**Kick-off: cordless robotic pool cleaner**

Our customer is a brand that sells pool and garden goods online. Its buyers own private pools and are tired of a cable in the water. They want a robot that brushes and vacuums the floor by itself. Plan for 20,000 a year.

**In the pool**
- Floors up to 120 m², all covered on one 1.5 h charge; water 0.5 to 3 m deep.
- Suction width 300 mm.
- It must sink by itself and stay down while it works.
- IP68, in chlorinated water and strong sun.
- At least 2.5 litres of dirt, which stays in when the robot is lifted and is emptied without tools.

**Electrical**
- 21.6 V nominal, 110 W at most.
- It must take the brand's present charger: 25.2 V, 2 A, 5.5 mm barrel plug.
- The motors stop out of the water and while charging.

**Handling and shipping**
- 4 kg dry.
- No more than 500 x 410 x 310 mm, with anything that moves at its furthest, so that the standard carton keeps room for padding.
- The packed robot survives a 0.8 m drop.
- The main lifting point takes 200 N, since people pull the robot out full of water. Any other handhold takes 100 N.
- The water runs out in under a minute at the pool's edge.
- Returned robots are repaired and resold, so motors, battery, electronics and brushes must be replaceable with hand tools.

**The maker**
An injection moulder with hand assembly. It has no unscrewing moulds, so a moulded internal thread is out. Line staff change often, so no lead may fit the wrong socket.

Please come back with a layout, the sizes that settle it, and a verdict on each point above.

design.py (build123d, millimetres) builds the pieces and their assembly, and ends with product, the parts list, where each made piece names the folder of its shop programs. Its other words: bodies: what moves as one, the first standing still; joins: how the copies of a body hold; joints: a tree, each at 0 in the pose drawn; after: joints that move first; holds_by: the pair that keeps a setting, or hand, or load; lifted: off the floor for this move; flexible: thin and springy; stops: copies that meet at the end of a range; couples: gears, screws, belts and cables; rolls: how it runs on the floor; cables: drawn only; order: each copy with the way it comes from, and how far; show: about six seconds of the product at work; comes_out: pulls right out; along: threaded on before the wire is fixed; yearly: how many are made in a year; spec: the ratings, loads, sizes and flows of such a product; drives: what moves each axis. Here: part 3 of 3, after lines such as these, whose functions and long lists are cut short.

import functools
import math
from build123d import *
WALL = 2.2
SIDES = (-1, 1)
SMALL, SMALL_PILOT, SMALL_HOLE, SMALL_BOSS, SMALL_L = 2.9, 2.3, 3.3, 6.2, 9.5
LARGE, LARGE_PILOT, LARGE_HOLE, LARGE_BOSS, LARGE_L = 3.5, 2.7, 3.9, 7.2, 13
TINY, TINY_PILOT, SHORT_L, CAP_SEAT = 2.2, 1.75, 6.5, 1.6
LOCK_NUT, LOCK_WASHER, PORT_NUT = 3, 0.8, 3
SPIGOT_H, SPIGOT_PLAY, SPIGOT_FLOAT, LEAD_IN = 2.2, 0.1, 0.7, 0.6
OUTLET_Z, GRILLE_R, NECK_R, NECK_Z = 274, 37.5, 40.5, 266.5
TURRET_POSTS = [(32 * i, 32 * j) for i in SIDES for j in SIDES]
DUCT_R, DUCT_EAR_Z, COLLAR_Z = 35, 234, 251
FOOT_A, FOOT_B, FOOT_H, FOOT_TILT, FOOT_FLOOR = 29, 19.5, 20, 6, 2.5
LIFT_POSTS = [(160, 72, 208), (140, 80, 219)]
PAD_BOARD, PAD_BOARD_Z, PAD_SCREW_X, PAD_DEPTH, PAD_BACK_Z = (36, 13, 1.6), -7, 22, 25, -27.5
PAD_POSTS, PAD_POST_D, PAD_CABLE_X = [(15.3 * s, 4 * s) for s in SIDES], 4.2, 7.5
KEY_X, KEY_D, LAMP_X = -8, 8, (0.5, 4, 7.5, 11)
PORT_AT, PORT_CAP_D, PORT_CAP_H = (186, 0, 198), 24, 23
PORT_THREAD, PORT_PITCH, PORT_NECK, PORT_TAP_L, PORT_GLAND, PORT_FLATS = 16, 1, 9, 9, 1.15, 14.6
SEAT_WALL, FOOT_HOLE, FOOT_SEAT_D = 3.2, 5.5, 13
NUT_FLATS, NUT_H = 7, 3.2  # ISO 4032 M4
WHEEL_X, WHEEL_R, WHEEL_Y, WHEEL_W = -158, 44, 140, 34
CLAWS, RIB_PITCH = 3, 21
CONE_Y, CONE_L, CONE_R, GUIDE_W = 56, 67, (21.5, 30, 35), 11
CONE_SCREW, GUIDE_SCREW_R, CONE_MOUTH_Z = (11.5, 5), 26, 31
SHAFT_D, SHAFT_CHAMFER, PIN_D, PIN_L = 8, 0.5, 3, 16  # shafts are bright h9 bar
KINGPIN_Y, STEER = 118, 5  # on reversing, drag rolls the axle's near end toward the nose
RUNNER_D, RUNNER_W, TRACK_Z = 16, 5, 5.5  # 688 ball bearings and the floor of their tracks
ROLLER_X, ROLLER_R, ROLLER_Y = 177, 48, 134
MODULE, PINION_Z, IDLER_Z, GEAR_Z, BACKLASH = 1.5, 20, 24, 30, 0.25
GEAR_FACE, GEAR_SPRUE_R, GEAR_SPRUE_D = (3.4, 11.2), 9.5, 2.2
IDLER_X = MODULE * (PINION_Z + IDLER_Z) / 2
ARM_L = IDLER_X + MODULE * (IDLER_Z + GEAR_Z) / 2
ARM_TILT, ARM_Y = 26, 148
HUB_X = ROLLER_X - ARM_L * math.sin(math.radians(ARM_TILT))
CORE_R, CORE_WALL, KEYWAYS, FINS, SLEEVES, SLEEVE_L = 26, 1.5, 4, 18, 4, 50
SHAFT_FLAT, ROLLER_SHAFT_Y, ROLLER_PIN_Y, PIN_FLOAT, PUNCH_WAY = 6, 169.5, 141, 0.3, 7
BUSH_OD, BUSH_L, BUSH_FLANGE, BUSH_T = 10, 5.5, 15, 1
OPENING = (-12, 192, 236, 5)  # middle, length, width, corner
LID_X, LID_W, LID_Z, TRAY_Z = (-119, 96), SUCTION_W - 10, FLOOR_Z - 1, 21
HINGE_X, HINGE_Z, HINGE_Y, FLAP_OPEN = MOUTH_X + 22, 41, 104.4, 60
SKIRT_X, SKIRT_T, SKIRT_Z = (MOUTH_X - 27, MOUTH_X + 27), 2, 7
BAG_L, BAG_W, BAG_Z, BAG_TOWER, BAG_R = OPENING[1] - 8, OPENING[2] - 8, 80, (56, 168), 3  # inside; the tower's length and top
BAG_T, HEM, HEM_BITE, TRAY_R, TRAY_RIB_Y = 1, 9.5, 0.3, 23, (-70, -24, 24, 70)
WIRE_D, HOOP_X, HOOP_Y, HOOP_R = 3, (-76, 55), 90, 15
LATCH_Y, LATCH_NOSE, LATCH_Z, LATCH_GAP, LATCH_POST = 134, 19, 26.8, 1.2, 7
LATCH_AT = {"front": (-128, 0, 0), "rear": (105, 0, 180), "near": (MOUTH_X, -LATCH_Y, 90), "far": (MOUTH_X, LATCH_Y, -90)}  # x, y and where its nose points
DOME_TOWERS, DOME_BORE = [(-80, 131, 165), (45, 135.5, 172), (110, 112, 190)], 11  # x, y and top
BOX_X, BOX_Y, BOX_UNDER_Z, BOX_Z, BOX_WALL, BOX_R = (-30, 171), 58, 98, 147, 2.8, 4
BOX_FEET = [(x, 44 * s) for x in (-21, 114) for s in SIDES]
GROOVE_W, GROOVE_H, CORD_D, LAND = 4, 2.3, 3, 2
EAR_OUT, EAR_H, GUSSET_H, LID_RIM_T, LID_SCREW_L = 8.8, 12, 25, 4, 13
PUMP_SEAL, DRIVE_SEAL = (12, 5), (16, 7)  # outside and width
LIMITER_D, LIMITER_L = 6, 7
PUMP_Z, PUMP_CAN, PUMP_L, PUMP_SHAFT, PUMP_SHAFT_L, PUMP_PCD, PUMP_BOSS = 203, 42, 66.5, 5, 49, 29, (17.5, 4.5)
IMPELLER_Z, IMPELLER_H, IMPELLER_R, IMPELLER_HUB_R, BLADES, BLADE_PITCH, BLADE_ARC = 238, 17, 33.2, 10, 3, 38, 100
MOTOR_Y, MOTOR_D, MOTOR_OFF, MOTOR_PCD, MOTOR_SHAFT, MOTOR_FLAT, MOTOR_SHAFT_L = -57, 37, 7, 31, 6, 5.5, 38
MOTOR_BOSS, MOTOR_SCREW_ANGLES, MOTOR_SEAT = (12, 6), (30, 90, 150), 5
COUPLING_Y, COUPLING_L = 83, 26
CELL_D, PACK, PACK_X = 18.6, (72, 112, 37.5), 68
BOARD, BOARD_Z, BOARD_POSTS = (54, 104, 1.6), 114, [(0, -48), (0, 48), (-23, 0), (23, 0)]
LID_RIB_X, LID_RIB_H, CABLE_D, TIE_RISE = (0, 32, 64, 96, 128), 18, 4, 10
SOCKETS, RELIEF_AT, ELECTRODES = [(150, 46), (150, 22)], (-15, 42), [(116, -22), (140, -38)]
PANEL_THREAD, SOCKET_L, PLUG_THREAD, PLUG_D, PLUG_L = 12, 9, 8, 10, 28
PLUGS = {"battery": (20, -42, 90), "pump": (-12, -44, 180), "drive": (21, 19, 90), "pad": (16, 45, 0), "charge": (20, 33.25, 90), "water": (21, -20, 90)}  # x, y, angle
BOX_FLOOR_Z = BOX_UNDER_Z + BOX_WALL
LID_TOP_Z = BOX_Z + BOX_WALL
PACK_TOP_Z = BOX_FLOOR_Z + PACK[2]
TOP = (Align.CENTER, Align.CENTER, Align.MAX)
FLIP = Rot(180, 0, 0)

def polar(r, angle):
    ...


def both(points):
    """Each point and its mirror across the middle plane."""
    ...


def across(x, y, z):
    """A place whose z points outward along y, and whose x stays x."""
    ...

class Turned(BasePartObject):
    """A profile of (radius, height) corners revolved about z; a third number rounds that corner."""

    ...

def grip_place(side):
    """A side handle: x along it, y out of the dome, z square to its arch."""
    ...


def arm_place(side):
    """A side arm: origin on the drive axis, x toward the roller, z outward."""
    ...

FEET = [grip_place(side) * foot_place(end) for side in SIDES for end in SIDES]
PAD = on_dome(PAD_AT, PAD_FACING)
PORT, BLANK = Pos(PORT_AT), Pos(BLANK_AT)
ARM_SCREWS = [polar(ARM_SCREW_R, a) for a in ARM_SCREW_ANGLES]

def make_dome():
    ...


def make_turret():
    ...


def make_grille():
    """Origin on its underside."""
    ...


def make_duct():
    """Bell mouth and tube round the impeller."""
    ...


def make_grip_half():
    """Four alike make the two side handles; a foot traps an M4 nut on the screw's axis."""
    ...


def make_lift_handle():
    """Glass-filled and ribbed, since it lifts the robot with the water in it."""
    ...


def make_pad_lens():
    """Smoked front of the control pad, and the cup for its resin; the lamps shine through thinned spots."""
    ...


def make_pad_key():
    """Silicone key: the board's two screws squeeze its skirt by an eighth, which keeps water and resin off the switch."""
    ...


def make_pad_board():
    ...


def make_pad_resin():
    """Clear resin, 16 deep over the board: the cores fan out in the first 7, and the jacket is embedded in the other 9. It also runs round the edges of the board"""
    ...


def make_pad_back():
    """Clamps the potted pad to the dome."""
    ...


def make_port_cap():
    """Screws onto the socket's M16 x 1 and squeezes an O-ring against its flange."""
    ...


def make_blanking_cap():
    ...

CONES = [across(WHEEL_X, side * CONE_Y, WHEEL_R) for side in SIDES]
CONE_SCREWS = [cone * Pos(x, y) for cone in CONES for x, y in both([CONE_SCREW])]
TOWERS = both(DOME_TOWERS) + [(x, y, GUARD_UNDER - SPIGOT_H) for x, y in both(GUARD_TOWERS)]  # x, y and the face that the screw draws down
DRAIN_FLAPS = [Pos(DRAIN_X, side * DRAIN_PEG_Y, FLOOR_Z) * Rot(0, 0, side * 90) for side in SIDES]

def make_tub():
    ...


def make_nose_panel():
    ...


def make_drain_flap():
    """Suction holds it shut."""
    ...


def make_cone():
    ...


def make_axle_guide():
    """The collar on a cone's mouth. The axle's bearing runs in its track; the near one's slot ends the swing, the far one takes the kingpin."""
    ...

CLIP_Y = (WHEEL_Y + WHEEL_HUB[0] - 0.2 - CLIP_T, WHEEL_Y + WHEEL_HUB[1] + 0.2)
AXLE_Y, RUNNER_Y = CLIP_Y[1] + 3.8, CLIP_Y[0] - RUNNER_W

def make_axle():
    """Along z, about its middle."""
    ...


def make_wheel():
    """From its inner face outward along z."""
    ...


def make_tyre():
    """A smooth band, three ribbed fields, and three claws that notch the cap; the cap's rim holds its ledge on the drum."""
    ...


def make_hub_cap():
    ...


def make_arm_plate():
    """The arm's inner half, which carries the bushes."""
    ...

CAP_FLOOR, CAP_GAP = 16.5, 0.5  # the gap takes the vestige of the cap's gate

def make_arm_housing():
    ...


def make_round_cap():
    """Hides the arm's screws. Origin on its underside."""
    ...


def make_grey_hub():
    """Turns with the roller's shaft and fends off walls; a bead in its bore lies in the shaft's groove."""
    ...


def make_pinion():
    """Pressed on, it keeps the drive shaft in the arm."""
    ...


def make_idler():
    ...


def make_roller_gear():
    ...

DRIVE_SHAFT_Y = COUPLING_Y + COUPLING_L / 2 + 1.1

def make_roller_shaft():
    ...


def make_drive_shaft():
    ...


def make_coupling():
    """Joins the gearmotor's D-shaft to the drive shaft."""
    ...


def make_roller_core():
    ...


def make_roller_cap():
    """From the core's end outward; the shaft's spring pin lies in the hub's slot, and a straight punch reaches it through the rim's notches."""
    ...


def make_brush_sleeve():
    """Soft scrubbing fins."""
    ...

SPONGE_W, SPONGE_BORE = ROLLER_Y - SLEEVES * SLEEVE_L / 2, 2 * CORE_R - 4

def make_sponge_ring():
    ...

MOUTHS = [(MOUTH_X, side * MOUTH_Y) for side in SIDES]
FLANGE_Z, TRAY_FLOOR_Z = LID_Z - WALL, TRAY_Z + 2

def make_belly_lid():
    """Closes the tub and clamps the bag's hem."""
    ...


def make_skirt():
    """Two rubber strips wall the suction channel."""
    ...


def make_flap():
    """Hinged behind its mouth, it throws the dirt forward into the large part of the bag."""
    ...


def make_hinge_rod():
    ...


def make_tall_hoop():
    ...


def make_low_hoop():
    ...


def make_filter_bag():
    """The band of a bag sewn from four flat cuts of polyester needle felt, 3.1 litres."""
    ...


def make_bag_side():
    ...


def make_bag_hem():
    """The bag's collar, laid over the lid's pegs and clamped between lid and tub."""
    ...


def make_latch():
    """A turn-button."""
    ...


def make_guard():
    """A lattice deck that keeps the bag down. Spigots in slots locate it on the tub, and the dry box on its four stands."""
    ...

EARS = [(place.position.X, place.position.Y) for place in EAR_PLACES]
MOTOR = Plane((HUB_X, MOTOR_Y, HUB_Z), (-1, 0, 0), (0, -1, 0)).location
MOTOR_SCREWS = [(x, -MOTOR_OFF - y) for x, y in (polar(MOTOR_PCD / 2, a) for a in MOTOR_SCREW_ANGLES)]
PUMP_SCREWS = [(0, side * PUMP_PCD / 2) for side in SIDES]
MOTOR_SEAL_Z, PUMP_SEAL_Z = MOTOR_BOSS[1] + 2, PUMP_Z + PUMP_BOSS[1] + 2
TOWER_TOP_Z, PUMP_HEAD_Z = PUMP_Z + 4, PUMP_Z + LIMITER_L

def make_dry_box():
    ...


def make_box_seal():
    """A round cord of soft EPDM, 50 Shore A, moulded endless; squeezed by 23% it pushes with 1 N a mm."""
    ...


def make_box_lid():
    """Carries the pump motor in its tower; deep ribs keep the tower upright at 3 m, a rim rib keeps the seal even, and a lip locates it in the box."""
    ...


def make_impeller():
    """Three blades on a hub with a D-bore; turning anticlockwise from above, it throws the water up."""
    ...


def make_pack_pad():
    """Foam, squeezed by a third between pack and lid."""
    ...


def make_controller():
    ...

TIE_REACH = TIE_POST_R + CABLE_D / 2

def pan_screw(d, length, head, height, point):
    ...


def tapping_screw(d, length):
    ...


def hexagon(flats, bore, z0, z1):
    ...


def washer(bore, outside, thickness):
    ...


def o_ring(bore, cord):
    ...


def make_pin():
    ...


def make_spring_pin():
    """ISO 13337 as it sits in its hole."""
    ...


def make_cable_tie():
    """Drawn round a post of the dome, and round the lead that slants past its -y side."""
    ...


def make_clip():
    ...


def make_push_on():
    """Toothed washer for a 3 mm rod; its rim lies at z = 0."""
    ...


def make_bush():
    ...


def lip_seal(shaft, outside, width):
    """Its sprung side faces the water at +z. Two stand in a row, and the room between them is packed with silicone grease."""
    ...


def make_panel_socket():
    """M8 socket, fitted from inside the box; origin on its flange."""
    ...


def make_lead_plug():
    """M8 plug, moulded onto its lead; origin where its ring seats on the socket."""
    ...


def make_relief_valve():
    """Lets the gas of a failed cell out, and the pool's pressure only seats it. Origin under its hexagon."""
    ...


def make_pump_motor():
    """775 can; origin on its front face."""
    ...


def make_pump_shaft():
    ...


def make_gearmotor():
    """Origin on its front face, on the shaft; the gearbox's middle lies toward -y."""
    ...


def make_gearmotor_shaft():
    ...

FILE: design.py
def make_battery():
    """Two layers of six 18650 cells in a sleeve, with the protection board at the front end."""
    with BuildPart() as pack:
        with BuildSketch(Plane.YZ.offset(5 - PACK[0] / 2)), Locations((0, PACK[2] / 2)):
            with GridLocations((PACK[1] - CELL_D) / 5, PACK[2] - CELL_D, 6, 2):
                Circle(CELL_D / 2)
            Rectangle(PACK[1] - 8, PACK[2] - 7)
        extrude(amount=PACK[0] - 5)
        with Locations((2.5 - PACK[0] / 2, 0, PACK[2] / 2)):
            Box(5, PACK[1] - 12, PACK[2] - 8)
    return pack.part


def make_socket():
    """Sealed charging socket; origin under its flange. Two flats key it in the dome, and the M16 thread in front takes the cap."""
    r = PORT_THREAD / 2
    with BuildPart() as socket:
        Turned((0, -18), (5, -18), (6.5, -10), (r, -10), (r, 0), (PORT_CAP_D / 2 - 0.5, 0), (PORT_CAP_D / 2 - 0.5, 2), (r, 2), (r, PORT_NECK), (2.8, PORT_NECK), (2.8, -1), (1.2, -1), (1.2, 7), (0, 7))
        with GridLocations(0, PORT_FLATS + 2, 1, 2):
            Box(PORT_THREAD, 2, 18, align=TOP, mode=Mode.SUBTRACT)
    return socket.part


def make_tag():
    """Ring terminal of an electrode's lead."""
    with BuildPart() as tag:
        with BuildSketch():
            Circle(4)
            Rectangle(11, 3.6, align=(Align.MIN, Align.CENTER))
            Circle(2.15, mode=Mode.SUBTRACT)
        extrude(amount=0.8)
    return tag.part


# ---------------------------------------------------------------- assembly

ARMS = [arm_place(side) for side in SIDES]
GRIPS = [grip_place(side) for side in SIDES]
GUIDES = [cone * Pos(0, 0, CONE_L) * Rot(0, 0, turn) for cone, turn in zip(CONES, (0, 180))]
WHEELS = [across(WHEEL_X, side * WHEEL_Y, WHEEL_R) * Rot(0, 0, 180 / CLAWS) for side in SIDES]
DRIVE = ARMS[0] * Pos(0, 0, -ARM_Y)
ROLLER = DRIVE * Pos(ARM_L, 0)
ROLLER_ENDS = [ROLLER, ROLLER * Rot(0, 180, 0)]
IDLER = ARMS[0] * Pos(IDLER_X, 0, GEAR_FACE[0])
LATCHES = [Pos(x, y, LATCH_Z) * Rot(0, 0, turn) for x, y, turn in LATCH_AT.values()]
TIES = [Pos(x, y, z + TIE_RISE) for x, y, z in DOME_TOWERS]
SOCKET_Z = BOX_Z - LOCK_WASHER
PLUG_Z = SOCKET_Z + SOCKET_L

if __name__ == "__main__":
    small, large, tiny = tapping_screw(SMALL, SMALL_L), tapping_screw(LARGE, LARGE_L), tapping_screw(TINY, SHORT_L)
    m3, m4, m4_long, nut = pan_screw(3, 8, 7.5, 2.35, 0.5), pan_screw(4, 8, 10, 3.05, 0.7), pan_screw(4, 12, 8, 3.1, 0.7), hexagon(NUT_FLATS, 4, 0, NUT_H)
    grip_half, cone, guide, wheel, tyre, hub_cap = make_grip_half(), make_cone(), make_axle_guide(), make_wheel(), make_tyre(), make_hub_cap()
    arm_plate, arm_housing, round_cap, grey_hub = make_arm_plate(), make_arm_housing(), make_round_cap(), make_grey_hub()
    roller_cap, sleeve, sponge, skirt, flap, latch = make_roller_cap(), make_brush_sleeve(), make_sponge_ring(), make_skirt(), make_flap(), make_latch()
    spring_pin, clip, bush, tag, pump_seal, drive_seal = make_spring_pin(), make_clip(), make_bush(), make_tag(), lip_seal(PUMP_SHAFT, *PUMP_SEAL), lip_seal(MOTOR_SHAFT, *DRIVE_SEAL)
    ring_m3, ring_m4, lock_nut, friction_ring, penny = o_ring(3, 1), o_ring(4, 1), hexagon(15, PANEL_THREAD, 0, LOCK_NUT), o_ring(LATCH_POST, 1.5), washer(4.3, 12, 1)
    runner, sealing_washer, push_on = washer(SHAFT_D, RUNNER_D, RUNNER_W), washer(PANEL_THREAD, 16, 1), make_push_on()
    lid_screw, pump_screw, limiter, limiter_ring = tapping_screw(SMALL, LID_SCREW_L), pan_screw(4, 12, 10, 3.05, 0.7), washer(4.3, LIMITER_D, LIMITER_L), o_ring(LIMITER_D, 1)
    cap_screw, drain_flap, bag_side, tie, panel_socket, lead_plug = tapping_screw(SMALL, SHORT_L), make_drain_flap(), make_bag_side(), make_cable_tie(), make_panel_socket(), make_lead_plug()
    assembly = Compound(children=[
        Location() * make_tub(),  # Tub-1
        Location() * make_nose_panel(),  # Nose panel-1
        *[place * drain_flap for place in DRAIN_FLAPS],  # Drain flap
        Location() * make_dome(),  # Dome-1
        *[Pos(x, y, z - WALL) * FLIP * large for x, y, z in TOWERS],  # Tub screw
        Location() * make_turret(),  # Turret-1
        Pos(0, 0, NECK_Z - 2) * make_grille(),  # Grille-1
        Location() * make_duct(),  # Duct-1
        *[Pos(x, y, DUCT_EAR_Z - WALL) * FLIP * large for x, y in TURRET_POSTS],  # Turret screw
        Location() * make_lift_handle(),  # Lifting handle-1
        *[Pos(place) * FLIP * large for place in both(LIFT_POSTS)],  # Lifting handle screw
        *[grip * Rot(0, turn, 0) * grip_half for grip in GRIPS for turn in (0, 180)],  # Side handle half
        *[foot * Pos(0, 0, FOOT_FLOOR) * nut for foot in FEET],  # Side handle nut
        *[foot * Pos(0, 0, -SEAT_WALL - 1) * penny for foot in FEET],  # Side handle washer
        *[foot * Pos(0, 0, -SEAT_WALL - 1) * FLIP * m4_long for foot in FEET],  # Side handle screw
        PAD * make_pad_lens(),  # Pad lens-1
        PAD * Pos(KEY_X, 0) * make_pad_key(),  # Pad key-1
        PAD * Pos(0, 0, PAD_BOARD_Z - PAD_BOARD[2]) * make_pad_board(),  # Pad board-1
        *[PAD * Pos(x, y, PAD_BOARD_Z - PAD_BOARD[2]) * FLIP * tiny for x, y in PAD_POSTS],  # Pad board screw
        PAD * make_pad_resin(),  # Pad resin-1
        PAD * make_pad_back(),  # Pad back-1
        *[PAD * Pos(side * PAD_SCREW_X, 0, PAD_BACK_Z) * FLIP * small for side in SIDES],  # Pad screw
        *[place * tie for place in TIES],  # Cable tie
        PORT * make_socket(),  # Charging socket-1
        PORT * Pos(0, 0, -SEAT_WALL - PORT_NUT) * hexagon(19, PORT_THREAD, 0, PORT_NUT),  # Socket nut-1
        PORT * Pos(0, 0, 2 + PORT_GLAND / 2) * o_ring(PORT_THREAD, 1.5),  # Port O-ring-1
        PORT * Pos(0, 0, 2) * make_port_cap(),  # Port cap-1
        BLANK * make_blanking_cap(),  # Blanking cap-1
        BLANK * Pos(0, 0, -SEAT_WALL) * FLIP * small,  # Blanking screw-1
        *[place * cone for place in CONES],  # Wheel cone
        *[place * Pos(0, 0, 2) * small for place in CONE_SCREWS],  # Cone screw
        *[place * guide for place in GUIDES],  # Axle guide
        *[place * Pos(0, side * GUIDE_SCREW_R, 2) * small for place in GUIDES for side in SIDES],  # Guide screw
        across(WHEEL_X, 0, WHEEL_R) * make_axle(),  # Front axle-1
        Pos(WHEEL_X, KINGPIN_Y, WHEEL_R - PIN_L / 2) * make_pin(),  # Kingpin-1
        *[across(WHEEL_X, side * y, WHEEL_R) * clip for y in CLIP_Y for side in SIDES],  # Axle clip
        *[across(WHEEL_X, side * RUNNER_Y, WHEEL_R) * runner for side in SIDES],  # Axle bearing
        *[place * wheel for place in WHEELS],  # Wheel
        *[place * tyre for place in WHEELS],  # Tyre
        *[place * hub_cap for place in WHEELS],  # Hub cap
        *[arm * arm_plate for arm in ARMS],  # Arm plate
        *[arm * arm_housing for arm in ARMS],  # Arm housing
        *[arm * Pos(IDLER_X, 0) * FLIP * small for arm in ARMS],  # Journal screw
        *[arm * Pos(x, y, 2 * WALL) * large for arm in ARMS for x, y in ARM_SCREWS],  # Arm screw
        *[arm * Pos(0, 0, CAP_FLOOR) * round_cap for arm in ARMS],  # Round cap
        *[arm * Pos(0, 0, CAP_FLOOR + CAP_SEAT) * cap_screw for arm in ARMS],  # Cap screw
        *[arm * Pos(x, 0, WALL) * bush for arm, x in ((ARMS[0], ARM_L), (ARMS[1], ARM_L), (ARMS[0], 0))],  # Bush
        ARMS[1] * Pos(ARM_L, 0, WALL + BUSH_T) * washer(8.2, 12, 8),  # Roller spacer-1
        ARMS[0] * Pos(0, 0, GEAR_FACE[0]) * make_pinion(),  # Pinion-1
        IDLER * Rot(0, 0, 180 / IDLER_Z) * make_idler(),  # Idler gear-1
        ARMS[0] * Pos(ARM_L, 0, GEAR_FACE[0]) * make_roller_gear(),  # Roller gear-1
        DRIVE * Pos(0, 0, DRIVE_SHAFT_Y) * make_drive_shaft(),  # Drive shaft-1
        DRIVE * Pos(0, 0, COUPLING_Y) * make_coupling(),  # Coupling-1
        ROLLER * Pos(0, 0, -ROLLER_SHAFT_Y) * make_roller_shaft(),  # Roller shaft-1
        ROLLER * make_roller_core(),  # Roller core-1
        *[ROLLER * Pos(0, 0, (k - SLEEVES / 2) * SLEEVE_L) * sleeve for k in range(SLEEVES)],  # Brush sleeve
        *[end * Pos(0, 0, ROLLER_Y - SPONGE_W) * sponge for end in ROLLER_ENDS],  # Sponge ring
        *[end * Pos(0, 0, ROLLER_Y) * roller_cap for end in ROLLER_ENDS],  # Roller cap
        *[end * Pos(0, -PIN_L / 2, ROLLER_PIN_Y) * Rot(-90, 0, 0) * spring_pin for end in ROLLER_ENDS],  # Roller pin
        *[end * Pos(0, 0, ARM_Y) * grey_hub for end in ROLLER_ENDS],  # Grey hub
        Location() * make_belly_lid(),  # Belly lid-1
        *[Pos(x, 0) * skirt for x in SKIRT_X],  # Skirt
        *[Pos(HINGE_X, y, HINGE_Z) * Rot(0, 0, 180) * flap for _, y in MOUTHS],  # Intake flap
        across(HINGE_X, 0, HINGE_Z) * make_hinge_rod(),  # Hinge rod-1
        *[across(HINGE_X, side * (HINGE_Y + 2), HINGE_Z) * push_on for side in SIDES],  # Rod washer
        Pos(HOOP_X[0], 0, TRAY_FLOOR_Z) * make_tall_hoop(),  # Tall hoop-1
        Pos(HOOP_X[1], 0, TRAY_FLOOR_Z) * make_low_hoop(),  # Low hoop-1
        Location() * make_filter_bag(),  # Filter bag-1
        *[Pos(0, y) * Rot(90, 0, 0) * bag_side for y in (-BAG_W / 2, BAG_W / 2 + BAG_T)],  # Bag side
        Pos(OPENING[0], 0, LID_Z) * make_bag_hem(),  # Bag hem-1
        *[place * latch for place in LATCHES],  # Latch
        *[place * Pos(0, 0, -LATCH_GAP / 2) * friction_ring for place in LATCHES],  # Friction ring
        *[place * Pos(0, 0, -LATCH_GAP - 1) * penny for place in LATCHES],  # Latch washer
        *[place * Pos(0, 0, -LATCH_GAP - 1) * FLIP * large for place in LATCHES],  # Latch screw
        Location() * make_guard(),  # Guard-1
        *[Pos(x, y, BOX_UNDER_Z - SPIGOT_H - WALL) * FLIP * large for x, y in BOX_FEET],  # Guard screw
        Location() * make_dry_box(),  # Dry box-1
        Pos(0, 0, BOX_Z - GROOVE_H / 2) * make_box_seal(),  # Box seal-1
        Location() * make_box_lid(),  # Box lid-1
        *[Pos(x, y, BOX_Z + LID_RIM_T) * lid_screw for x, y in EARS],  # Lid screw
        Pos(0, 0, PUMP_Z) * make_pump_motor(),  # Pump motor-1
        Pos(0, 0, PUMP_Z) * make_pump_shaft(),  # Pump motor shaft-1
        *[Pos(0, 0, PUMP_SEAL_Z + k * PUMP_SEAL[1]) * pump_seal for k in range(2)],  # Pump seal
        *[Pos(x, y, PUMP_Z) * limiter for x, y in PUMP_SCREWS],  # Pump screw sleeve
        *[Pos(x, y, PUMP_HEAD_Z - 0.4) * limiter_ring for x, y in PUMP_SCREWS],  # Pump O-ring

        *[Pos(x, y, PUMP_HEAD_Z) * pump_screw for x, y in PUMP_SCREWS],  # Pump screw
        *[Pos(x, y, LID_TOP_Z) * m4 for x, y in ELECTRODES],  # Electrode screw
        *[Pos(x, y, LID_TOP_Z - 0.4) * ring_m4 for x, y in ELECTRODES],  # Lid O-ring
        *[Pos(x, y, BOX_Z - 0.8) * Rot(0, 0, 180) * tag for x, y in ELECTRODES],  # Electrode tag
        *[Pos(x, y, BOX_Z - 4) * nut for x, y in ELECTRODES],  # Electrode nut
        Pos(0, 0, IMPELLER_Z) * make_impeller(),  # Impeller-1
        Pos(0, 0, IMPELLER_Z + IMPELLER_H) * m3,  # Impeller screw-1
        MOTOR * make_gearmotor(),  # Gearmotor-1
        DRIVE * Pos(0, 0, -MOTOR_Y) * make_gearmotor_shaft(),  # Gearmotor shaft-1
        *[MOTOR * Pos(0, 0, MOTOR_SEAL_Z + k * DRIVE_SEAL[1]) * drive_seal for k in range(2)],  # Drive seal
        *[MOTOR * Pos(x, y, MOTOR_SEAT) * m3 for x, y in MOTOR_SCREWS],  # Gearmotor screw
        *[MOTOR * Pos(x, y, MOTOR_SEAT - 0.4) * ring_m3 for x, y in MOTOR_SCREWS],  # Gearmotor O-ring
        Pos(*SOCKETS[0], SOCKET_Z) * panel_socket,  # Pad lead socket-1
        Pos(*SOCKETS[1], SOCKET_Z) * panel_socket,  # Charge lead socket-1
        Pos(*SOCKETS[0], PLUG_Z) * lead_plug,  # Pad lead plug-1
        Pos(*SOCKETS[1], PLUG_Z) * lead_plug,  # Charge lead plug-1
        Pos(*RELIEF_AT, LID_TOP_Z + LOCK_WASHER) * make_relief_valve(),  # Relief valve-1
        *[Pos(*at, z + LOCK_WASHER / 2 - 0.5) * sealing_washer for at, z in zip((*SOCKETS, RELIEF_AT), (SOCKET_Z, SOCKET_Z, LID_TOP_Z))],  # Sealing washer
        *[Pos(*at, z) * lock_nut for at, z in zip((*SOCKETS, RELIEF_AT), (LID_TOP_Z, LID_TOP_Z, BOX_Z - LOCK_NUT))],  # Lock nut
        Pos(PACK_X, 0, BOX_FLOOR_Z) * make_battery(),  # Battery-1
        Pos(PACK_X, 0, PACK_TOP_Z - 0.5) * make_pack_pad(),  # Battery pad-1
        Pos(0, 0, BOARD_Z) * make_controller(),  # Controller-1
        *[Pos(x, y, BOARD_Z + BOARD[2]) * small for x, y in BOARD_POSTS],  # Controller screw
    ])


# ---------------------------------------------------------------- product

UP, DOWN, NEAR, FAR, AHEAD, ASTERN = [0, 0, 1], [0, 0, -1], [0, -1, 0], [0, 1, 0], [-1, 0, 0], [1, 0, 0]
BLUE, BLACK, CHARCOAL, GREY, WHITE = "#12b4f0 plastic", "#18181a plastic", "#38383a plastic", "#6c6c6e plastic", "white plastic"
STEEL = "stainless steel 316"


def made(folder, material, finish, **more):
    return {"folder": folder, "material": material, "finish": finish, **more}


def stainless(size, **more):
    return {"bought": size, "material": STEEL, "finish": "stainless steel", **more}


def thread(male, d, pitch, x, y, z0, z1):
    return {"male": male, "d": d, "pitch": pitch, "from": [x, y, z0], "to": [x, y, z1]}


def copies(name, *numbers):
    """Copies by their numbers; one number counts up to it."""
    return [f"{name}-{n}" for n in (numbers if len(numbers) > 1 else range(1, numbers[0] + 1))]


def spot(place, x=0, y=0, z=0):
    return [round(v, 3) for v in (place * Pos(x, y, z)).position]


def facing(place, sign=1):
    return [round(sign * v, 5) for v in Plane(place).z_dir]


def put(names, way=None, travel=30, **more):
    return {"put": [names] if isinstance(names, str) else names, **({"from": way, "travel": travel} if way else {}), **more}


def hinge(name, on, at, axis, **more):
    return {"name": name, "type": "hinge", "on": on, "moves": name, "at": list(at), "axis": axis, **more}


def lead(d, colour, start, leaving, *points, arriving):
    through = [["frame", list(start), leaving], *(["frame", list(p)] for p in points[:-1]), ["frame", list(points[-1]), arriving]]
    return {"d": d, "finish": f"{colour} rubber", "through": through}


def plug(name, aside=0):
    """A wire's end inside its upright socket on the controller."""
    x, y, angle = PLUGS[name]
    dx, dy = polar(aside, angle)
    return round(x + dx, 2), round(y + dy, 2), BOARD_Z + BOARD[2] + 6


def pigtail(n, y, sway, name, above):
    """From a socket under the lid, in a slack bight and over the battery, to its plug on the controller."""
    x0, y0 = SOCKETS[n]
    return lead(3, "black", (x0, y0, SOCKET_Z - 6), DOWN, (x0 + 3, y0 + sway / 4, 128), (x0 + 2, y0 + sway / 2, 116), (x0 - 10, y0 + sway, 108), (127, y, 112), (120, y, 124),
                (113, y, 137), (99, y, 142), (72, y, 142), (44, y, 142), (32, y, 141), above, plug(name), arriving=DOWN)


def tied(n, slope):
    """The pad's lead on its slant through a tie."""
    return [spot(TIES[n], dx, -TIE_REACH, slope * dx) for dx in (-5, 0, 5)]


def grip_steps(n):
    grip = GRIPS[n - 1]
    return [{"group": f"side handle {n}", "steps": [
        put(f"Side handle half-{2 * n - 1}"), put(copies("Side handle nut", 2 * n - 1, 2 * n), facing(grip, -1), 12), put(f"Side handle half-{2 * n}", facing(grip, -1))]},
        put(f"@side handle {n}", facing(grip * Rot(-90, 0, 0))),
        *(put(f"Side handle {name}-{k}", facing(FEET[k - 1], -1), 14) for k in (2 * n - 1, 2 * n) for name in ("washer", "screw"))]


def wheel_steps(n, way):
    return [put(f"Axle bearing-{n}", way, 40), put(f"Axle clip-{n}", AHEAD, 12),
            {"group": f"wheel {n}", "steps": [put(f"Wheel-{n}"), put(f"Tyre-{n}", way, 40)]}, put(f"@wheel {n}", way, 40),
            put(f"Axle clip-{n + 2}", path=[[-10, 0, 0], [20 * v for v in way]]), put(f"Hub cap-{n}", way, 15)]


PUMP_MOTOR = "dc motor 775, 24 V, 55 W, 3000 rpm, 0.15 N m, two ball bearings, stainless shaft"
GEARMOTOR = "gear motor 37 mm, 24 V, 60 rpm, 0.5 N m, long stainless shaft"
LEADS = (("Pad", "6 pins, 30 V 1.5 A"), ("Charge", "3 pins, 60 V 3 A"))  # their pins keep them from being swapped
LIP_SEAL = "fkm, stainless 316 spring, short lip for 1 bar at 3200 rpm, packed with silicone grease"
TAG_Z = PUMP_Z - PUMP_L - 7
POLES = ((1, "red"), (-1, "black"))

product = {
    "name": "Cordless robotic pool cleaner",
    "yearly": 20000,
    "pieces": {
        "Tub": made("tub", "PP", BLACK),
        "Nose panel": made("nose_panel", "PP", BLACK),
        "Drain flap": made("drain_flap", "silicone", "black rubber"),
        "Dome": made("dome", "ASA", BLUE),
        "Turret": made("turret", "ASA", BLACK),
        "Grille": made("grille", "ASA", BLUE),
        "Duct": made("duct", "ABS", BLACK),
        "Lifting handle": made("lift_handle", "PP-GF30", BLACK),
        "Side handle half": made("grip_half", "ASA", BLACK),
        "Pad lens": made("pad_lens", "PC", BLACK),
        "Pad key": made("pad_key", "silicone", "grey rubber"),
        "Pad board": {"folder": "pad_board", "material": "FR4"},
        "Pad back": made("pad_back", "ABS", BLACK),
        "Port cap": made("port_cap", "acetal (POM)", BLACK, threads=[thread(False, PORT_THREAD, PORT_PITCH, 0, 0, PORT_GLAND, PORT_TAP_L)]),
        "Blanking cap": made("blanking_cap", "ASA", BLACK),
        "Wheel cone": made("cone", "ASA", BLACK),
        "Axle guide": made("axle_guide", "acetal (POM)", BLACK),
        "Front axle": made("axle", STEEL, "stainless steel"),
        "Wheel": made("wheel", "PP", CHARCOAL),
        "Tyre": made("tyre", "TPE", "#38383a rubber"),
        "Hub cap": made("hub_cap", "PP", BLUE),
        "Arm plate": made("arm_plate", "ASA", CHARCOAL),
        "Arm housing": made("arm_housing", "ASA", CHARCOAL),
        "Round cap": made("round_cap", "ASA", CHARCOAL),
        "Grey hub": made("grey_hub", "acetal (POM)", GREY),
        "Pinion": made("pinion", "acetal (POM)", WHITE),
        "Idler gear": made("idler", "acetal (POM)", WHITE),
        "Roller gear": made("roller_gear", "acetal (POM)", WHITE),
        "Drive shaft": made("drive_shaft", STEEL, "stainless steel"),
        "Coupling": made("coupling", STEEL, "stainless steel"),
        "Roller shaft": made("roller_shaft", STEEL, "stainless steel"),
        "Roller core": made("roller_core", "PP", GREY),
        "Roller cap": made("roller_cap", "PP", BLACK),
        "Brush sleeve": made("brush_sleeve", "TPE", "grey rubber"),
        "Sponge ring": made("sponge_ring", "foam", "#b4b4b4 foam"),
        "Belly lid": made("belly_lid", "PP", BLACK),
        "Skirt": made("skirt", "rubber EPDM", "black rubber"),
        "Intake flap": made("flap", "acetal (POM)", GREY),
        "Hinge rod": made("hinge_rod", STEEL, "stainless steel"),
        "Tall hoop": made("tall_hoop", STEEL, "stainless steel"),
        "Low hoop": made("low_hoop", STEEL, "stainless steel"),
        "Filter bag": made("filter_bag", "felt", "white felt"),
        "Bag side": made("bag_side", "felt", "white felt"),
        "Bag hem": made("bag_hem", "felt", "white felt"),
        "Latch": made("latch", "acetal (POM)", GREY),
        "Guard": made("guard", "PP-GF30", GREY),
        "Dry box": made("dry_box", "PC-ABS", GREY),
        "Box seal": made("box_seal", "rubber EPDM", "black rubber"),
        "Box lid": made("box_lid", "PC-ABS", GREY),
        "Impeller": made("impeller", "PP-GF30", BLACK),
        "Battery pad": made("pack_pad", "foam", "black foam"),
        "Controller": {"folder": "controller", "material": "FR4"},
        "Pump motor": {"bought": PUMP_MOTOR, "material": "mild steel S235", "finish": "zinc steel", "grams": 340,
                       "threads": [thread(False, 4, 0.7, x, y, 0, -6) for x, y in PUMP_SCREWS]},
        "Pump motor shaft": stainless(PUMP_MOTOR, grams=10, threads=[thread(False, 3, 0.5, 0, 0, PUMP_SHAFT_L, PUMP_SHAFT_L - 8)]),
        "Gearmotor": {"bought": GEARMOTOR, "material": "mild steel S235", "finish": "zinc steel", "grams": 158,
                      "threads": [thread(False, 3, 0.5, x, y, 0, -4) for x, y in MOTOR_SCREWS]},
        "Gearmotor shaft": stainless(GEARMOTOR, grams=9),
        "Battery": {"bought": "lithium-ion battery pack 6S2P 18650, 21.6 V 6.8 Ah, with a protection board that reads its thermistor", "finish": "#2a62c9 plastic", "grams": 600},
        "Charging socket": {"bought": "sealed dc charging socket M16x1 with two flats and a moulded lead, 30 V 3 A, IP68", "material": "PA6", "finish": BLACK, "grams": 8,
                            "threads": [thread(True, PORT_THREAD, PORT_PITCH, 0, 0, 0, -10), thread(True, PORT_THREAD, PORT_PITCH, 0, 0, 2, PORT_NECK)]},
        "Socket nut": {"bought": "panel nut M16x1, nylon", "material": "PA6", "finish": BLACK, "threads": [thread(False, PORT_THREAD, PORT_PITCH, 0, 0, 0, PORT_NUT)]},
        **{f"{name} lead socket": {"bought": f"circular connector M8, {rating}, panel, rear mount M12x1.5, potted leads, IP68", "material": "PA6", "finish": BLACK, "grams": 4,
                                   "threads": [thread(True, PANEL_THREAD, 1.5, 0, 0, 0, SOCKET_L), thread(False, PLUG_THREAD, 1, 0, 0, SOCKET_L, SOCKET_L - 7)]} for name, rating in LEADS},
        **{f"{name} lead plug": {"bought": f"circular cable plug M8, {rating}, moulded, with O-ring, IP68", "material": "PA6", "finish": BLACK, "grams": 3,
                                 "threads": [thread(True, PLUG_THREAD, 1, 0, 0, 0, -6)]} for name, rating in LEADS},
        "Relief valve": {"bought": "battery pressure relief valve M12x1.5, one-way, opens at 0.3 bar, IP68", "material": "PA6", "finish": BLACK, "grams": 3,
                         "threads": [thread(True, PANEL_THREAD, 1.5, 0, 0, 0, -8)]},
        "Lock nut": stainless("lock nut M12x1.5, 15 across, A4", threads=[thread(False, PANEL_THREAD, 1.5, 0, 0, 0, LOCK_NUT)]),
        "Sealing washer": {"bought": "sealing washer 12 x 16 x 1, epdm", "material": "rubber EPDM", "finish": "black rubber"},
        "Cable tie": {"bought": "cable tie 2.5 x 100, nylon, 80 N", "material": "PA6", "finish": BLACK, "grams": 0.3, "flexible": True},
        "Pad resin": {"bought": "clear polyurethane potting resin", "material": "resin", "finish": "clear"},
        "Axle bearing": {"bought": "polymer ball bearing 688, 8 x 16 x 5, glass balls", "material": "acetal (POM)", "finish": WHITE},
        "Roller spacer": {"bought": "plastic spacer 8.2 x 12 x 8", "material": "acetal (POM)", "finish": WHITE},
        "Rod washer": stainless("push-on washer for a 3 mm rod, 9.7 across, A4"),
        "Pump seal": {"bought": f"rotary shaft seal 5 x 12 x 5, {LIP_SEAL}", "material": "rubber FKM", "finish": "black rubber", "grams": 1},
        "Drive seal": {"bought": f"rotary shaft seal 6 x 16 x 7, {LIP_SEAL}", "material": "rubber FKM", "finish": "black rubber", "grams": 2},
        "Bush": {"bought": "flanged plain bush 8 x 10 x 5.5, flange 15, plastic", "material": "acetal (POM)", "finish": WHITE},
        "Electrode tag": {"bought": "ring terminal M4, tinned copper", "material": "copper", "finish": "tin"},
        "Port O-ring": {"bought": "ORING 16x1.5", "material": "rubber EPDM"},
        "Lid O-ring": {"bought": "ORING 4x1", "material": "rubber EPDM"},
        "Pump O-ring": {"bought": "ORING 6x1", "material": "rubber EPDM"},
        "Pump screw sleeve": stainless("compression limiter 4.3 x 6 x 7, A4"),
        "Gearmotor O-ring": {"bought": "ORING 3x1", "material": "rubber EPDM"},
        "Axle clip": stainless("DIN6799 6"),
        "Friction ring": {"bought": "ORING 7x1.5", "material": "rubber EPDM"},
        **{f"{name} washer": stainless("large washer ISO7093 M4, 12 x 1, A4") for name in ("Latch", "Side handle")},
        "Pad board screw": stainless("TAPPING 2.2x6.5"),
        "Cap screw": stainless("TAPPING 2.9x6.5"),
        "Lid screw": stainless("TAPPING 2.9x13"),
        # The M3 and M4 screws are locked by a nylon patch; a liquid locker would crack the PC-ABS.
        "Side handle screw": stainless("ISO7045 M4x12"),
        "Kingpin": stainless("ISO2338 3x16"),
        "Roller pin": stainless("slotted spring pin ISO 13337 3 x 16, light duty, A4", flexible=True),
        **{f"{name} nut": stainless("ISO4032 M4") for name in ("Side handle", "Electrode")},
        **{f"{name} screw": stainless(f"flanged pan head screw DIN967 M4x{length}, A4", threads=[thread(True, 4, 0.7, 0, 0, 0, -length)]) for name, length in (("Pump", 12), ("Electrode", 8))},
        **{f"{name} screw": stainless("flanged pan head screw DIN967 M3x8, A4", threads=[thread(True, 3, 0.5, 0, 0, 0, -8)]) for name in ("Impeller", "Gearmotor")},
        **{f"{name} screw": stainless("TAPPING 3.5x13") for name in ("Tub", "Turret", "Lifting handle", "Arm", "Latch", "Guard")},
        **{f"{name} screw": stainless("TAPPING 2.9x9.5") for name in ("Pad", "Blanking", "Cone", "Guide", "Journal", "Controller")},
    },
    "bodies": {
        "frame": ["Tub-1"],
        "steering": ["Front axle-1", "Kingpin-1", *copies("Axle clip", 4), *copies("Axle bearing", 2)],
        "near wheel": ["Wheel-1", "Tyre-1", "Hub cap-1"],
        "far wheel": ["Wheel-2", "Tyre-2", "Hub cap-2"],
        "pump": ["Pump motor shaft-1", "Impeller-1", "Impeller screw-1"],
        "drive": ["Gearmotor shaft-1", "Coupling-1", "Drive shaft-1", "Pinion-1"],
        "idler": ["Idler gear-1"],
        "roller": ["Roller shaft-1", "Roller core-1", "Roller gear-1", "Roller spacer-1", *copies("Brush sleeve", SLEEVES),
                   *(name for piece in ("Sponge ring", "Roller cap", "Roller pin", "Grey hub") for name in copies(piece, 2))],
        "filter": ["Belly lid-1", *copies("Skirt", 2), "Hinge rod-1", *copies("Rod washer", 2), "Tall hoop-1", "Low hoop-1", "Filter bag-1", *copies("Bag side", 2), "Bag hem-1"],
        "near flap": ["Intake flap-1"],
        "far flap": ["Intake flap-2"],
        **{f"{name} latch": [f"Latch-{n}"] for n, name in enumerate(LATCH_AT, 1)},
        "port cap": ["Port cap-1"],
    },
    "joins": [
        ["Nose panel-1", "Tub-1", "weld"],
        *([name, "Tub-1", "snap"] for name in copies("Drain flap", 2)),
        *([name, "Dome-1", "tie"] for name in copies("Cable tie", len(TIES))),
        *([name, other, "sew"] for name in copies("Bag side", 2) for other in ("Filter bag-1", "Bag hem-1")),
        ["Filter bag-1", "Bag hem-1", "sew"],
        ["Battery pad-1", "Battery-1", "glue"],
        ["Pad resin-1", "Pad lens-1", "glue"],
        ["Pad resin-1", "Pad board-1", "glue"],
        ["Side handle half-1", "Side handle half-2", "weld"],
        ["Side handle half-3", "Side handle half-4", "weld"],
        ["Kingpin-1", "Front axle-1", "press"],
        ["Pinion-1", "Drive shaft-1", "press"],
        *([name, "Hinge rod-1", "press"] for name in copies("Rod washer", 2)),
        *([f"Tyre-{n}", f"Wheel-{n}", "press"] for n in (1, 2)),
        *([f"Hub cap-{n}", f"Wheel-{n}", "snap"] for n in (1, 2)),
        *([f"Bush-{n}", f"Arm plate-{arm}", "press"] for n, arm in ((1, 1), (2, 2), (3, 1))),  # a light press; gear or spacer traps the flange
        *([f"{name}-{n}", "Roller shaft-1", "press"] for name in ("Grey hub", "Roller pin") for n in (1, 2)),  # the hub's bead also snaps into a groove
        *([name, "Roller core-1", "press"] for name in copies("Sponge ring", 2)),
        *([name, "Belly lid-1", "press"] for name in (*copies("Skirt", 2), "Tall hoop-1", "Low hoop-1", "Bag hem-1")),
        *([name, "Box lid-1", "press"] for name in copies("Pump seal", 2)),
        *([name, "Dry box-1", "press"] for name in copies("Drive seal", 2)),
    ],
    "joints": [
        hinge("steering", "frame", (WHEEL_X, KINGPIN_Y, WHEEL_R), DOWN, range=[0, STEER], holds_by="load"),
        *(hinge(name, "steering", spot(place), FAR) for name, place in zip(("near wheel", "far wheel"), WHEELS)),
        hinge("pump", "frame", (0, 0, IMPELLER_Z), UP),
        hinge("drive", "frame", spot(MOTOR), FAR),
        hinge("idler", "frame", spot(IDLER), FAR),
        hinge("roller", "frame", spot(ROLLER), FAR),
        *(hinge(f"{name} latch", "frame", spot(LATCHES[n]), UP, holds_by=[f"Friction ring-{n + 1}", f"Latch-{n + 1}"]) for n, name in enumerate(LATCH_AT)),
        # The belly lid has no guide; a hand lifts it away
        {"name": "filter", "type": "slide", "on": "frame", "moves": "filter", "at": [OPENING[0], 0, LID_Z], "axis": DOWN, "range": [0, 145],
         "comes_out": True, "lifted": True, "after": {f"{name} latch": 90 for name in LATCH_AT}, "holds_by": ["Latch-1", "Belly lid-1"]},
        *(hinge(name, "filter", (HINGE_X, y, HINGE_Z), FAR, range=[0, FLAP_OPEN], holds_by="load") for name, (_, y) in zip(("near flap", "far flap"), MOUTHS)),
        {"name": "port cap", "type": "screw", "on": "frame", "moves": "port cap", "at": spot(PORT), "axis": facing(PORT), "pitch": PORT_PITCH, "range": [0, 3600], "comes_out": True},
    ],
    "stops": [
        *({"joint": "steering", "at": at, "between": ["Front axle-1", "Axle guide-1"]} for at in (0, STEER)),
        *({"joint": name, "at": at, "between": [f"Intake flap-{n + 1}", "Belly lid-1"]} for n, name in enumerate(("near flap", "far flap")) for at in (0, FLAP_OPEN)),
    ],
    "couples": [
        {"follows": "idler", "drive": "drive", "ratio": -PINION_Z / IDLER_Z, "between": ["Idler gear-1", "Pinion-1"]},
        {"follows": "roller", "drive": "idler", "ratio": -IDLER_Z / GEAR_Z, "between": ["Roller gear-1", "Idler gear-1"]},
    ],
    "drives": [
        {"joint": "pump", "by": ["Pump motor-1", "Pump motor shaft-1"], "rated": 0.15, "peak": 0.21, "speed": 16200},
        {"joint": "drive", "by": ["Gearmotor-1", "Gearmotor shaft-1"], "rated": 0.5, "peak": 0.8, "speed": 324},
    ],
    "rolls": {"along": AHEAD, "wheels": [["near wheel", "Tyre-1"], ["far wheel", "Tyre-2"], ["roller", *copies("Sponge ring", 2)]], "driven_by": "roller"},
    # Rails: the pack gives 21.6 V (18 to 25.2), 70 W when cleaning and 110 W (4.4 A at 25.2 V) at the peak, through a 7.5 A fuse; a regulator that idles at 0.1 mA makes 5 V, 40 mA for the logic, and a second 3.3 V for the accelerometer.
    # Pump motor: 2.6 A, limited to 3.6 A to keep a full pack within 110 W, from a low-side MOSFET with a shunt and its amplifier, on two 18 AWG wires; its heat leaves through the wetted tower.
    # Gearmotor: 0.5 A, limited to 0.74 A to spare the gears, from a DRV8870 H-bridge, on two 22 AWG wires.
    # A three-axis accelerometer reverses it at the jolt against a wall, or when the robot pitches 20 degrees either way; a timer does so if neither comes.
    # Pad (start and stop key, four lamps): 5 V logic, on a six-core lead that is tied to three posts of the dome, and plugs into the outer socket of the box's lid.
    # Charging socket: 25.2 V, 2 A to the pack through a 20 milliohm MOSFET that is driven as a diode, on a two-core lead that plugs into the inner socket; over 15 V there blocks both motors, and a bleeder sinks the MOSFET's leakage.
    # Both leads are long enough to plug in with the dome 150 up, and too short to reach the impeller. The wires inside let the box's lid be held 100 up.
    # Water electrodes: an analogue input, on two 26 AWG wires; out of the water both motors stop. Accelerometer and buzzer are on the controller.
    "cables": [
        *(lead(2, colour, plug("battery", 2.5 * s), UP, *((x, 2.5 * s - 42, z) for x, z in ((20, 134), (22, 139.5), (27, 142), (32.5, 139.5))), (PACK_X - PACK[0] / 2 + 2.5, 2.5 * s - 42, PACK_TOP_Z - 4), arriving=DOWN)
          for s, colour in POLES),
        lead(2, "red", plug("pump", -2), UP, (-11, -44, 133), (-19, -37, 140), (-25, -20, 140), (-25.5, 5, 140), (-20, 24, 138), (-5, 30, 135), (11, 24, 132), (16, 6, 128),
             (12, -7, 122), (4, -14, 122), (0, -15, TAG_Z), arriving=UP),
        lead(2, "black", plug("pump", 2), UP, (-12, -46, 135), (-4, -46, 142), (5, -40, 142), (5, -31, 138), (-4, -27, 134), (-18, -21, 132), (-25, 0, 132), (-24, 17, 130),
             (-15, 24, 125), (-5, 19, 122), (0, 15, TAG_Z), arriving=UP),
        *(lead(1.5, colour, plug("drive", 1.25 * s), UP, (23, 19 + s, 136), (34, 19 + s, 142), (70, 19 + s, 142), (104, 19 + s, 142), (114, 19 + s, 130), (124, 18 + s, 114),
               (HUB_X + 10 * s - 1, 15 + 2 * s, 116), spot(MOTOR, -11 * s, -MOTOR_OFF, -60.8), arriving=NEAR) for s, colour in POLES),
        *(lead(1.2, "yellow", plug("water", s), UP, (23, s - 20, 137), (36, s - 22, 142), (60, s - 24, 142), (80, s - 24, 142), (87, s - 28, 142), (87, s - 35, 142),
               (80, s - 39, 142), (64, s - 39, 142), (57, s - 43, 142), (57, s - 50, 142), (64, s - 53, 142), (88, 2 * s - 49, 142), (x - 19, y - 8, 143), (x - 11, y, BOX_Z - 0.8), arriving=ASTERN)
          for s, (x, y) in zip((1, -1), ELECTRODES)),
        pigtail(0, 47, 1, "pad", (20, 46, 134)),
        pigtail(1, 32, 8, "charge", (22, 32, 134)),
        lead(CABLE_D, "black", spot(PAD, PAD_CABLE_X, 0, PAD_BOARD_Z - PAD_BOARD[2]), facing(PAD, -1), *(spot(PAD, PAD_CABLE_X, 0, PAD_BACK_Z + z) for z in (8, -1)), (-132, 8, 165), (-126, 55, 163),
             (-119, 100, 163), (-104, 122, 163), *tied(0, 1), (-48, 127, 187), (10, 129, 171), *tied(1, 1), (78, 118, 205), *tied(2, -1), (132, 96, 184), (132, 74, 176), (108, 64, 177), (92, 56, 196),
             (108, 48, 218), (136, 46, 218), (*SOCKETS[0], 198), (*SOCKETS[0], PLUG_Z + PLUG_L), arriving=DOWN),
        lead(CABLE_D, "black", spot(PORT, -5.5, 0, -15), AHEAD, (158, -6, 182), (128, -24, 180), (100, -18, 182), (88, 4, 196), (104, 19, 217), (134, 22, 219),
             (*SOCKETS[1], 198), (*SOCKETS[1], PLUG_Z + PLUG_L), arriving=DOWN),
    ],
    "order": [
        put("Tub-1"), put("Nose panel-1", AHEAD, 15), put(copies("Drain flap", 2), DOWN, 10),
        {"group": "dome", "steps": [
            put("Dome-1"), {"group": "turret", "steps": [put("Turret-1"), put("Grille-1", DOWN, 50)]}, put("@turret", UP),
            put("Duct-1", DOWN, 160), put(copies("Turret screw", 4), DOWN, 20),
            put("Lifting handle-1", UP, 50), put(copies("Lifting handle screw", 4), DOWN, 20), *grip_steps(1), *grip_steps(2),
            {"group": "pad", "steps": [put("Pad lens-1"), put("Pad key-1", facing(PAD, -1)), put("Pad board-1", facing(PAD, -1)),
                                       put(copies("Pad board screw", 2), facing(PAD, -1)), put("Pad resin-1", in_place="poured")]},
            put("@pad", facing(PAD), 32), put("Pad back-1", facing(PAD, -1)), put(copies("Pad screw", 2), facing(PAD, -1), 12), put(copies("Cable tie", len(TIES)), in_place="tied"),
            put("Blanking cap-1", UP), put("Blanking screw-1", DOWN, 15),
            put("Charging socket-1", facing(PORT)), put("Socket nut-1", facing(PORT, -1), 18), put("Port O-ring-1", facing(PORT), 12), put("Port cap-1", facing(PORT), 12)]},
        {"group": "motor unit", "steps": [
            put("Dry box-1"), put("Drive seal-1", NEAR), put("Drive seal-2", NEAR),
            put(["Gearmotor-1", "Gearmotor shaft-1"], path=[[0, MOTOR_SHAFT_L + 2, 0], [0, 0, 80]]),
            put(copies("Gearmotor O-ring", 3), NEAR), put(copies("Gearmotor screw", 3), NEAR),
            put("Controller-1", UP, 50), put(copies("Controller screw", 4), UP, 50), put("Battery-1", UP, 60), put("Battery pad-1", UP, 20), put("Box seal-1", UP, 10),
            {"group": "box lid", "steps": [
                put("Box lid-1"), put("Pump seal-1", UP), put("Pump seal-2", UP), put(["Pump motor-1", "Pump motor shaft-1"], DOWN, 100),
                put(copies("Pump screw sleeve", 2), UP), put(copies("Pump O-ring", 2) + copies("Lid O-ring", 2), UP), put(copies("Pump screw", 2) + copies("Electrode screw", 2), UP),
                put(copies("Electrode tag", 2), DOWN, 12), put(copies("Electrode nut", 2), DOWN, 12),
                put(copies("Sealing washer", 2), DOWN), put([f"{name} lead socket-1" for name, _ in LEADS], DOWN), put(copies("Lock nut", 2), UP),
                put("Sealing washer-3", UP), put("Relief valve-1", UP), put("Lock nut-3", DOWN, 12)]},
            put("@box lid", UP, 100), put(copies("Lid screw", len(EARS)), UP, 20), put("Impeller-1", UP), put("Impeller screw-1", UP, 12),
            put("Coupling-1", NEAR), put("Guard-1", DOWN), put(copies("Guard screw", 4), DOWN)]},
        put("@motor unit", UP, 110), put(copies("Tub screw", 7, 8, 9, 10), DOWN, 90),
        # The gears go onto both shafts in the open arm, and the roller is pinned on after it is shut. Turning the roller then brings the drive shaft's flat to the coupling.
        {"group": "drive arm", "steps": [
            put("Arm plate-1"), put(copies("Bush", 1, 3), NEAR), put("Roller shaft-1", FAR), put("Roller gear-1", NEAR),
            {"group": "pinion", "steps": [put("Drive shaft-1"), put("Pinion-1", NEAR)]}, put("@pinion", NEAR, 70), put("Idler gear-1", NEAR),
            put("Arm housing-1", NEAR), put("Journal screw-1", FAR, 12), put("Grey hub-1", NEAR),
            {"group": "roller", "steps": [
                put("Roller core-1"), *(put(f"Brush sleeve-{n + 1}", NEAR, 2 * ROLLER_Y) for n in range(SLEEVES)),
                put("Sponge ring-1", NEAR, 40), put("Sponge ring-2", FAR, 40), put("Roller cap-1", NEAR), put("Roller cap-2", FAR)]},
            put("@roller", FAR, 2 * ROLLER_SHAFT_Y), put(copies("Roller pin", 2), facing(ROLLER * Rot(-90, 0, 0)), 60)]},
        put("@drive arm", path=[[0, -65, 0], [140, 0, 0]]), put(copies("Arm screw", 3), NEAR),
        {"group": "far arm", "steps": [put("Arm plate-2"), put("Bush-2", FAR), put("Arm housing-2", FAR), put("Journal screw-2", NEAR, 12)]},
        put("@far arm", FAR, 40), put(copies("Arm screw", 4, 5, 6), FAR), put("Roller spacer-1", FAR), put("Grey hub-2", FAR),
        *(put(f"{name}-{n}", way) for n, way in ((1, NEAR), (2, FAR)) for name in ("Round cap", "Cap screw")),
        put("Wheel cone-1", NEAR, 90), put(copies("Cone screw", 1, 2), NEAR, 90), put("Wheel cone-2", FAR, 90), put(copies("Cone screw", 3, 4), FAR, 90),
        {"group": "axle", "steps": [put("Front axle-1"), put("Axle guide-2", FAR, 60), put("Kingpin-1", UP, 20)]},
        put("@axle", FAR, 2 * AXLE_Y), put(copies("Guide screw", 3, 4), FAR), put("Axle guide-1", NEAR, 60), put(copies("Guide screw", 1, 2), NEAR),
        *wheel_steps(1, NEAR), *wheel_steps(2, FAR),
        put([f"{name} lead plug-1" for name, _ in LEADS], UP, 12), put("@dome", UP, 150), put(copies("Tub screw", 6), DOWN, 160),
        {"group": "filter", "steps": [
            put("Belly lid-1"), put(copies("Skirt", 2), DOWN), put(copies("Intake flap", 2), UP), put("Hinge rod-1", NEAR, 2 * HINGE_Y + 20),
            *(put(f"Rod washer-{n}", path=[[0, 4.5 * side, 0], [0, 0, 20]]) for n, side in zip((1, 2), SIDES)),
            put(["Tall hoop-1", "Low hoop-1"], UP),
            {"group": "bag", "steps": [put("Filter bag-1"), put("Bag side-1", NEAR), put("Bag side-2", FAR), put("Bag hem-1", DOWN)]}, put("@bag", UP, 140)]},
        put("@filter", DOWN, 145), *(put(copies(name, len(LATCHES)), DOWN, 20) for name in ("Latch", "Friction ring", "Latch washer", "Latch screw")),
    ],
    "show": [
        {"move": {"near flap": FLAP_OPEN, "far flap": FLAP_OPEN, "pump": 720}, "seconds": 1},
        {"move": {"drive": -540, "pump": 3600}, "seconds": 2, "steady": True},
        {"move": {"steering": STEER, "pump": 4320}, "seconds": 0.5, "steady": True},
        {"move": {"drive": 0, "pump": 7200}, "seconds": 2, "steady": True},
        {"move": {"near flap": 0, "far flap": 0, "steering": 0, "pump": 7560}, "seconds": 0.7},
    ],
    "spec": {
        "grams": 4000, "volts": 21.6, "watts": 110, "ip": 68, "run_hours": 1.5,  # 110 W is the peak; the 1.5 h are at the running 70 W
        "loads": [{"in": "Dry box-1", "bar": 0.3}, {"on": "Lifting handle-1", "newtons": 200, "way": UP}, {"on": "Side handle half-1", "newtons": 100, "way": UP}],
    },
}
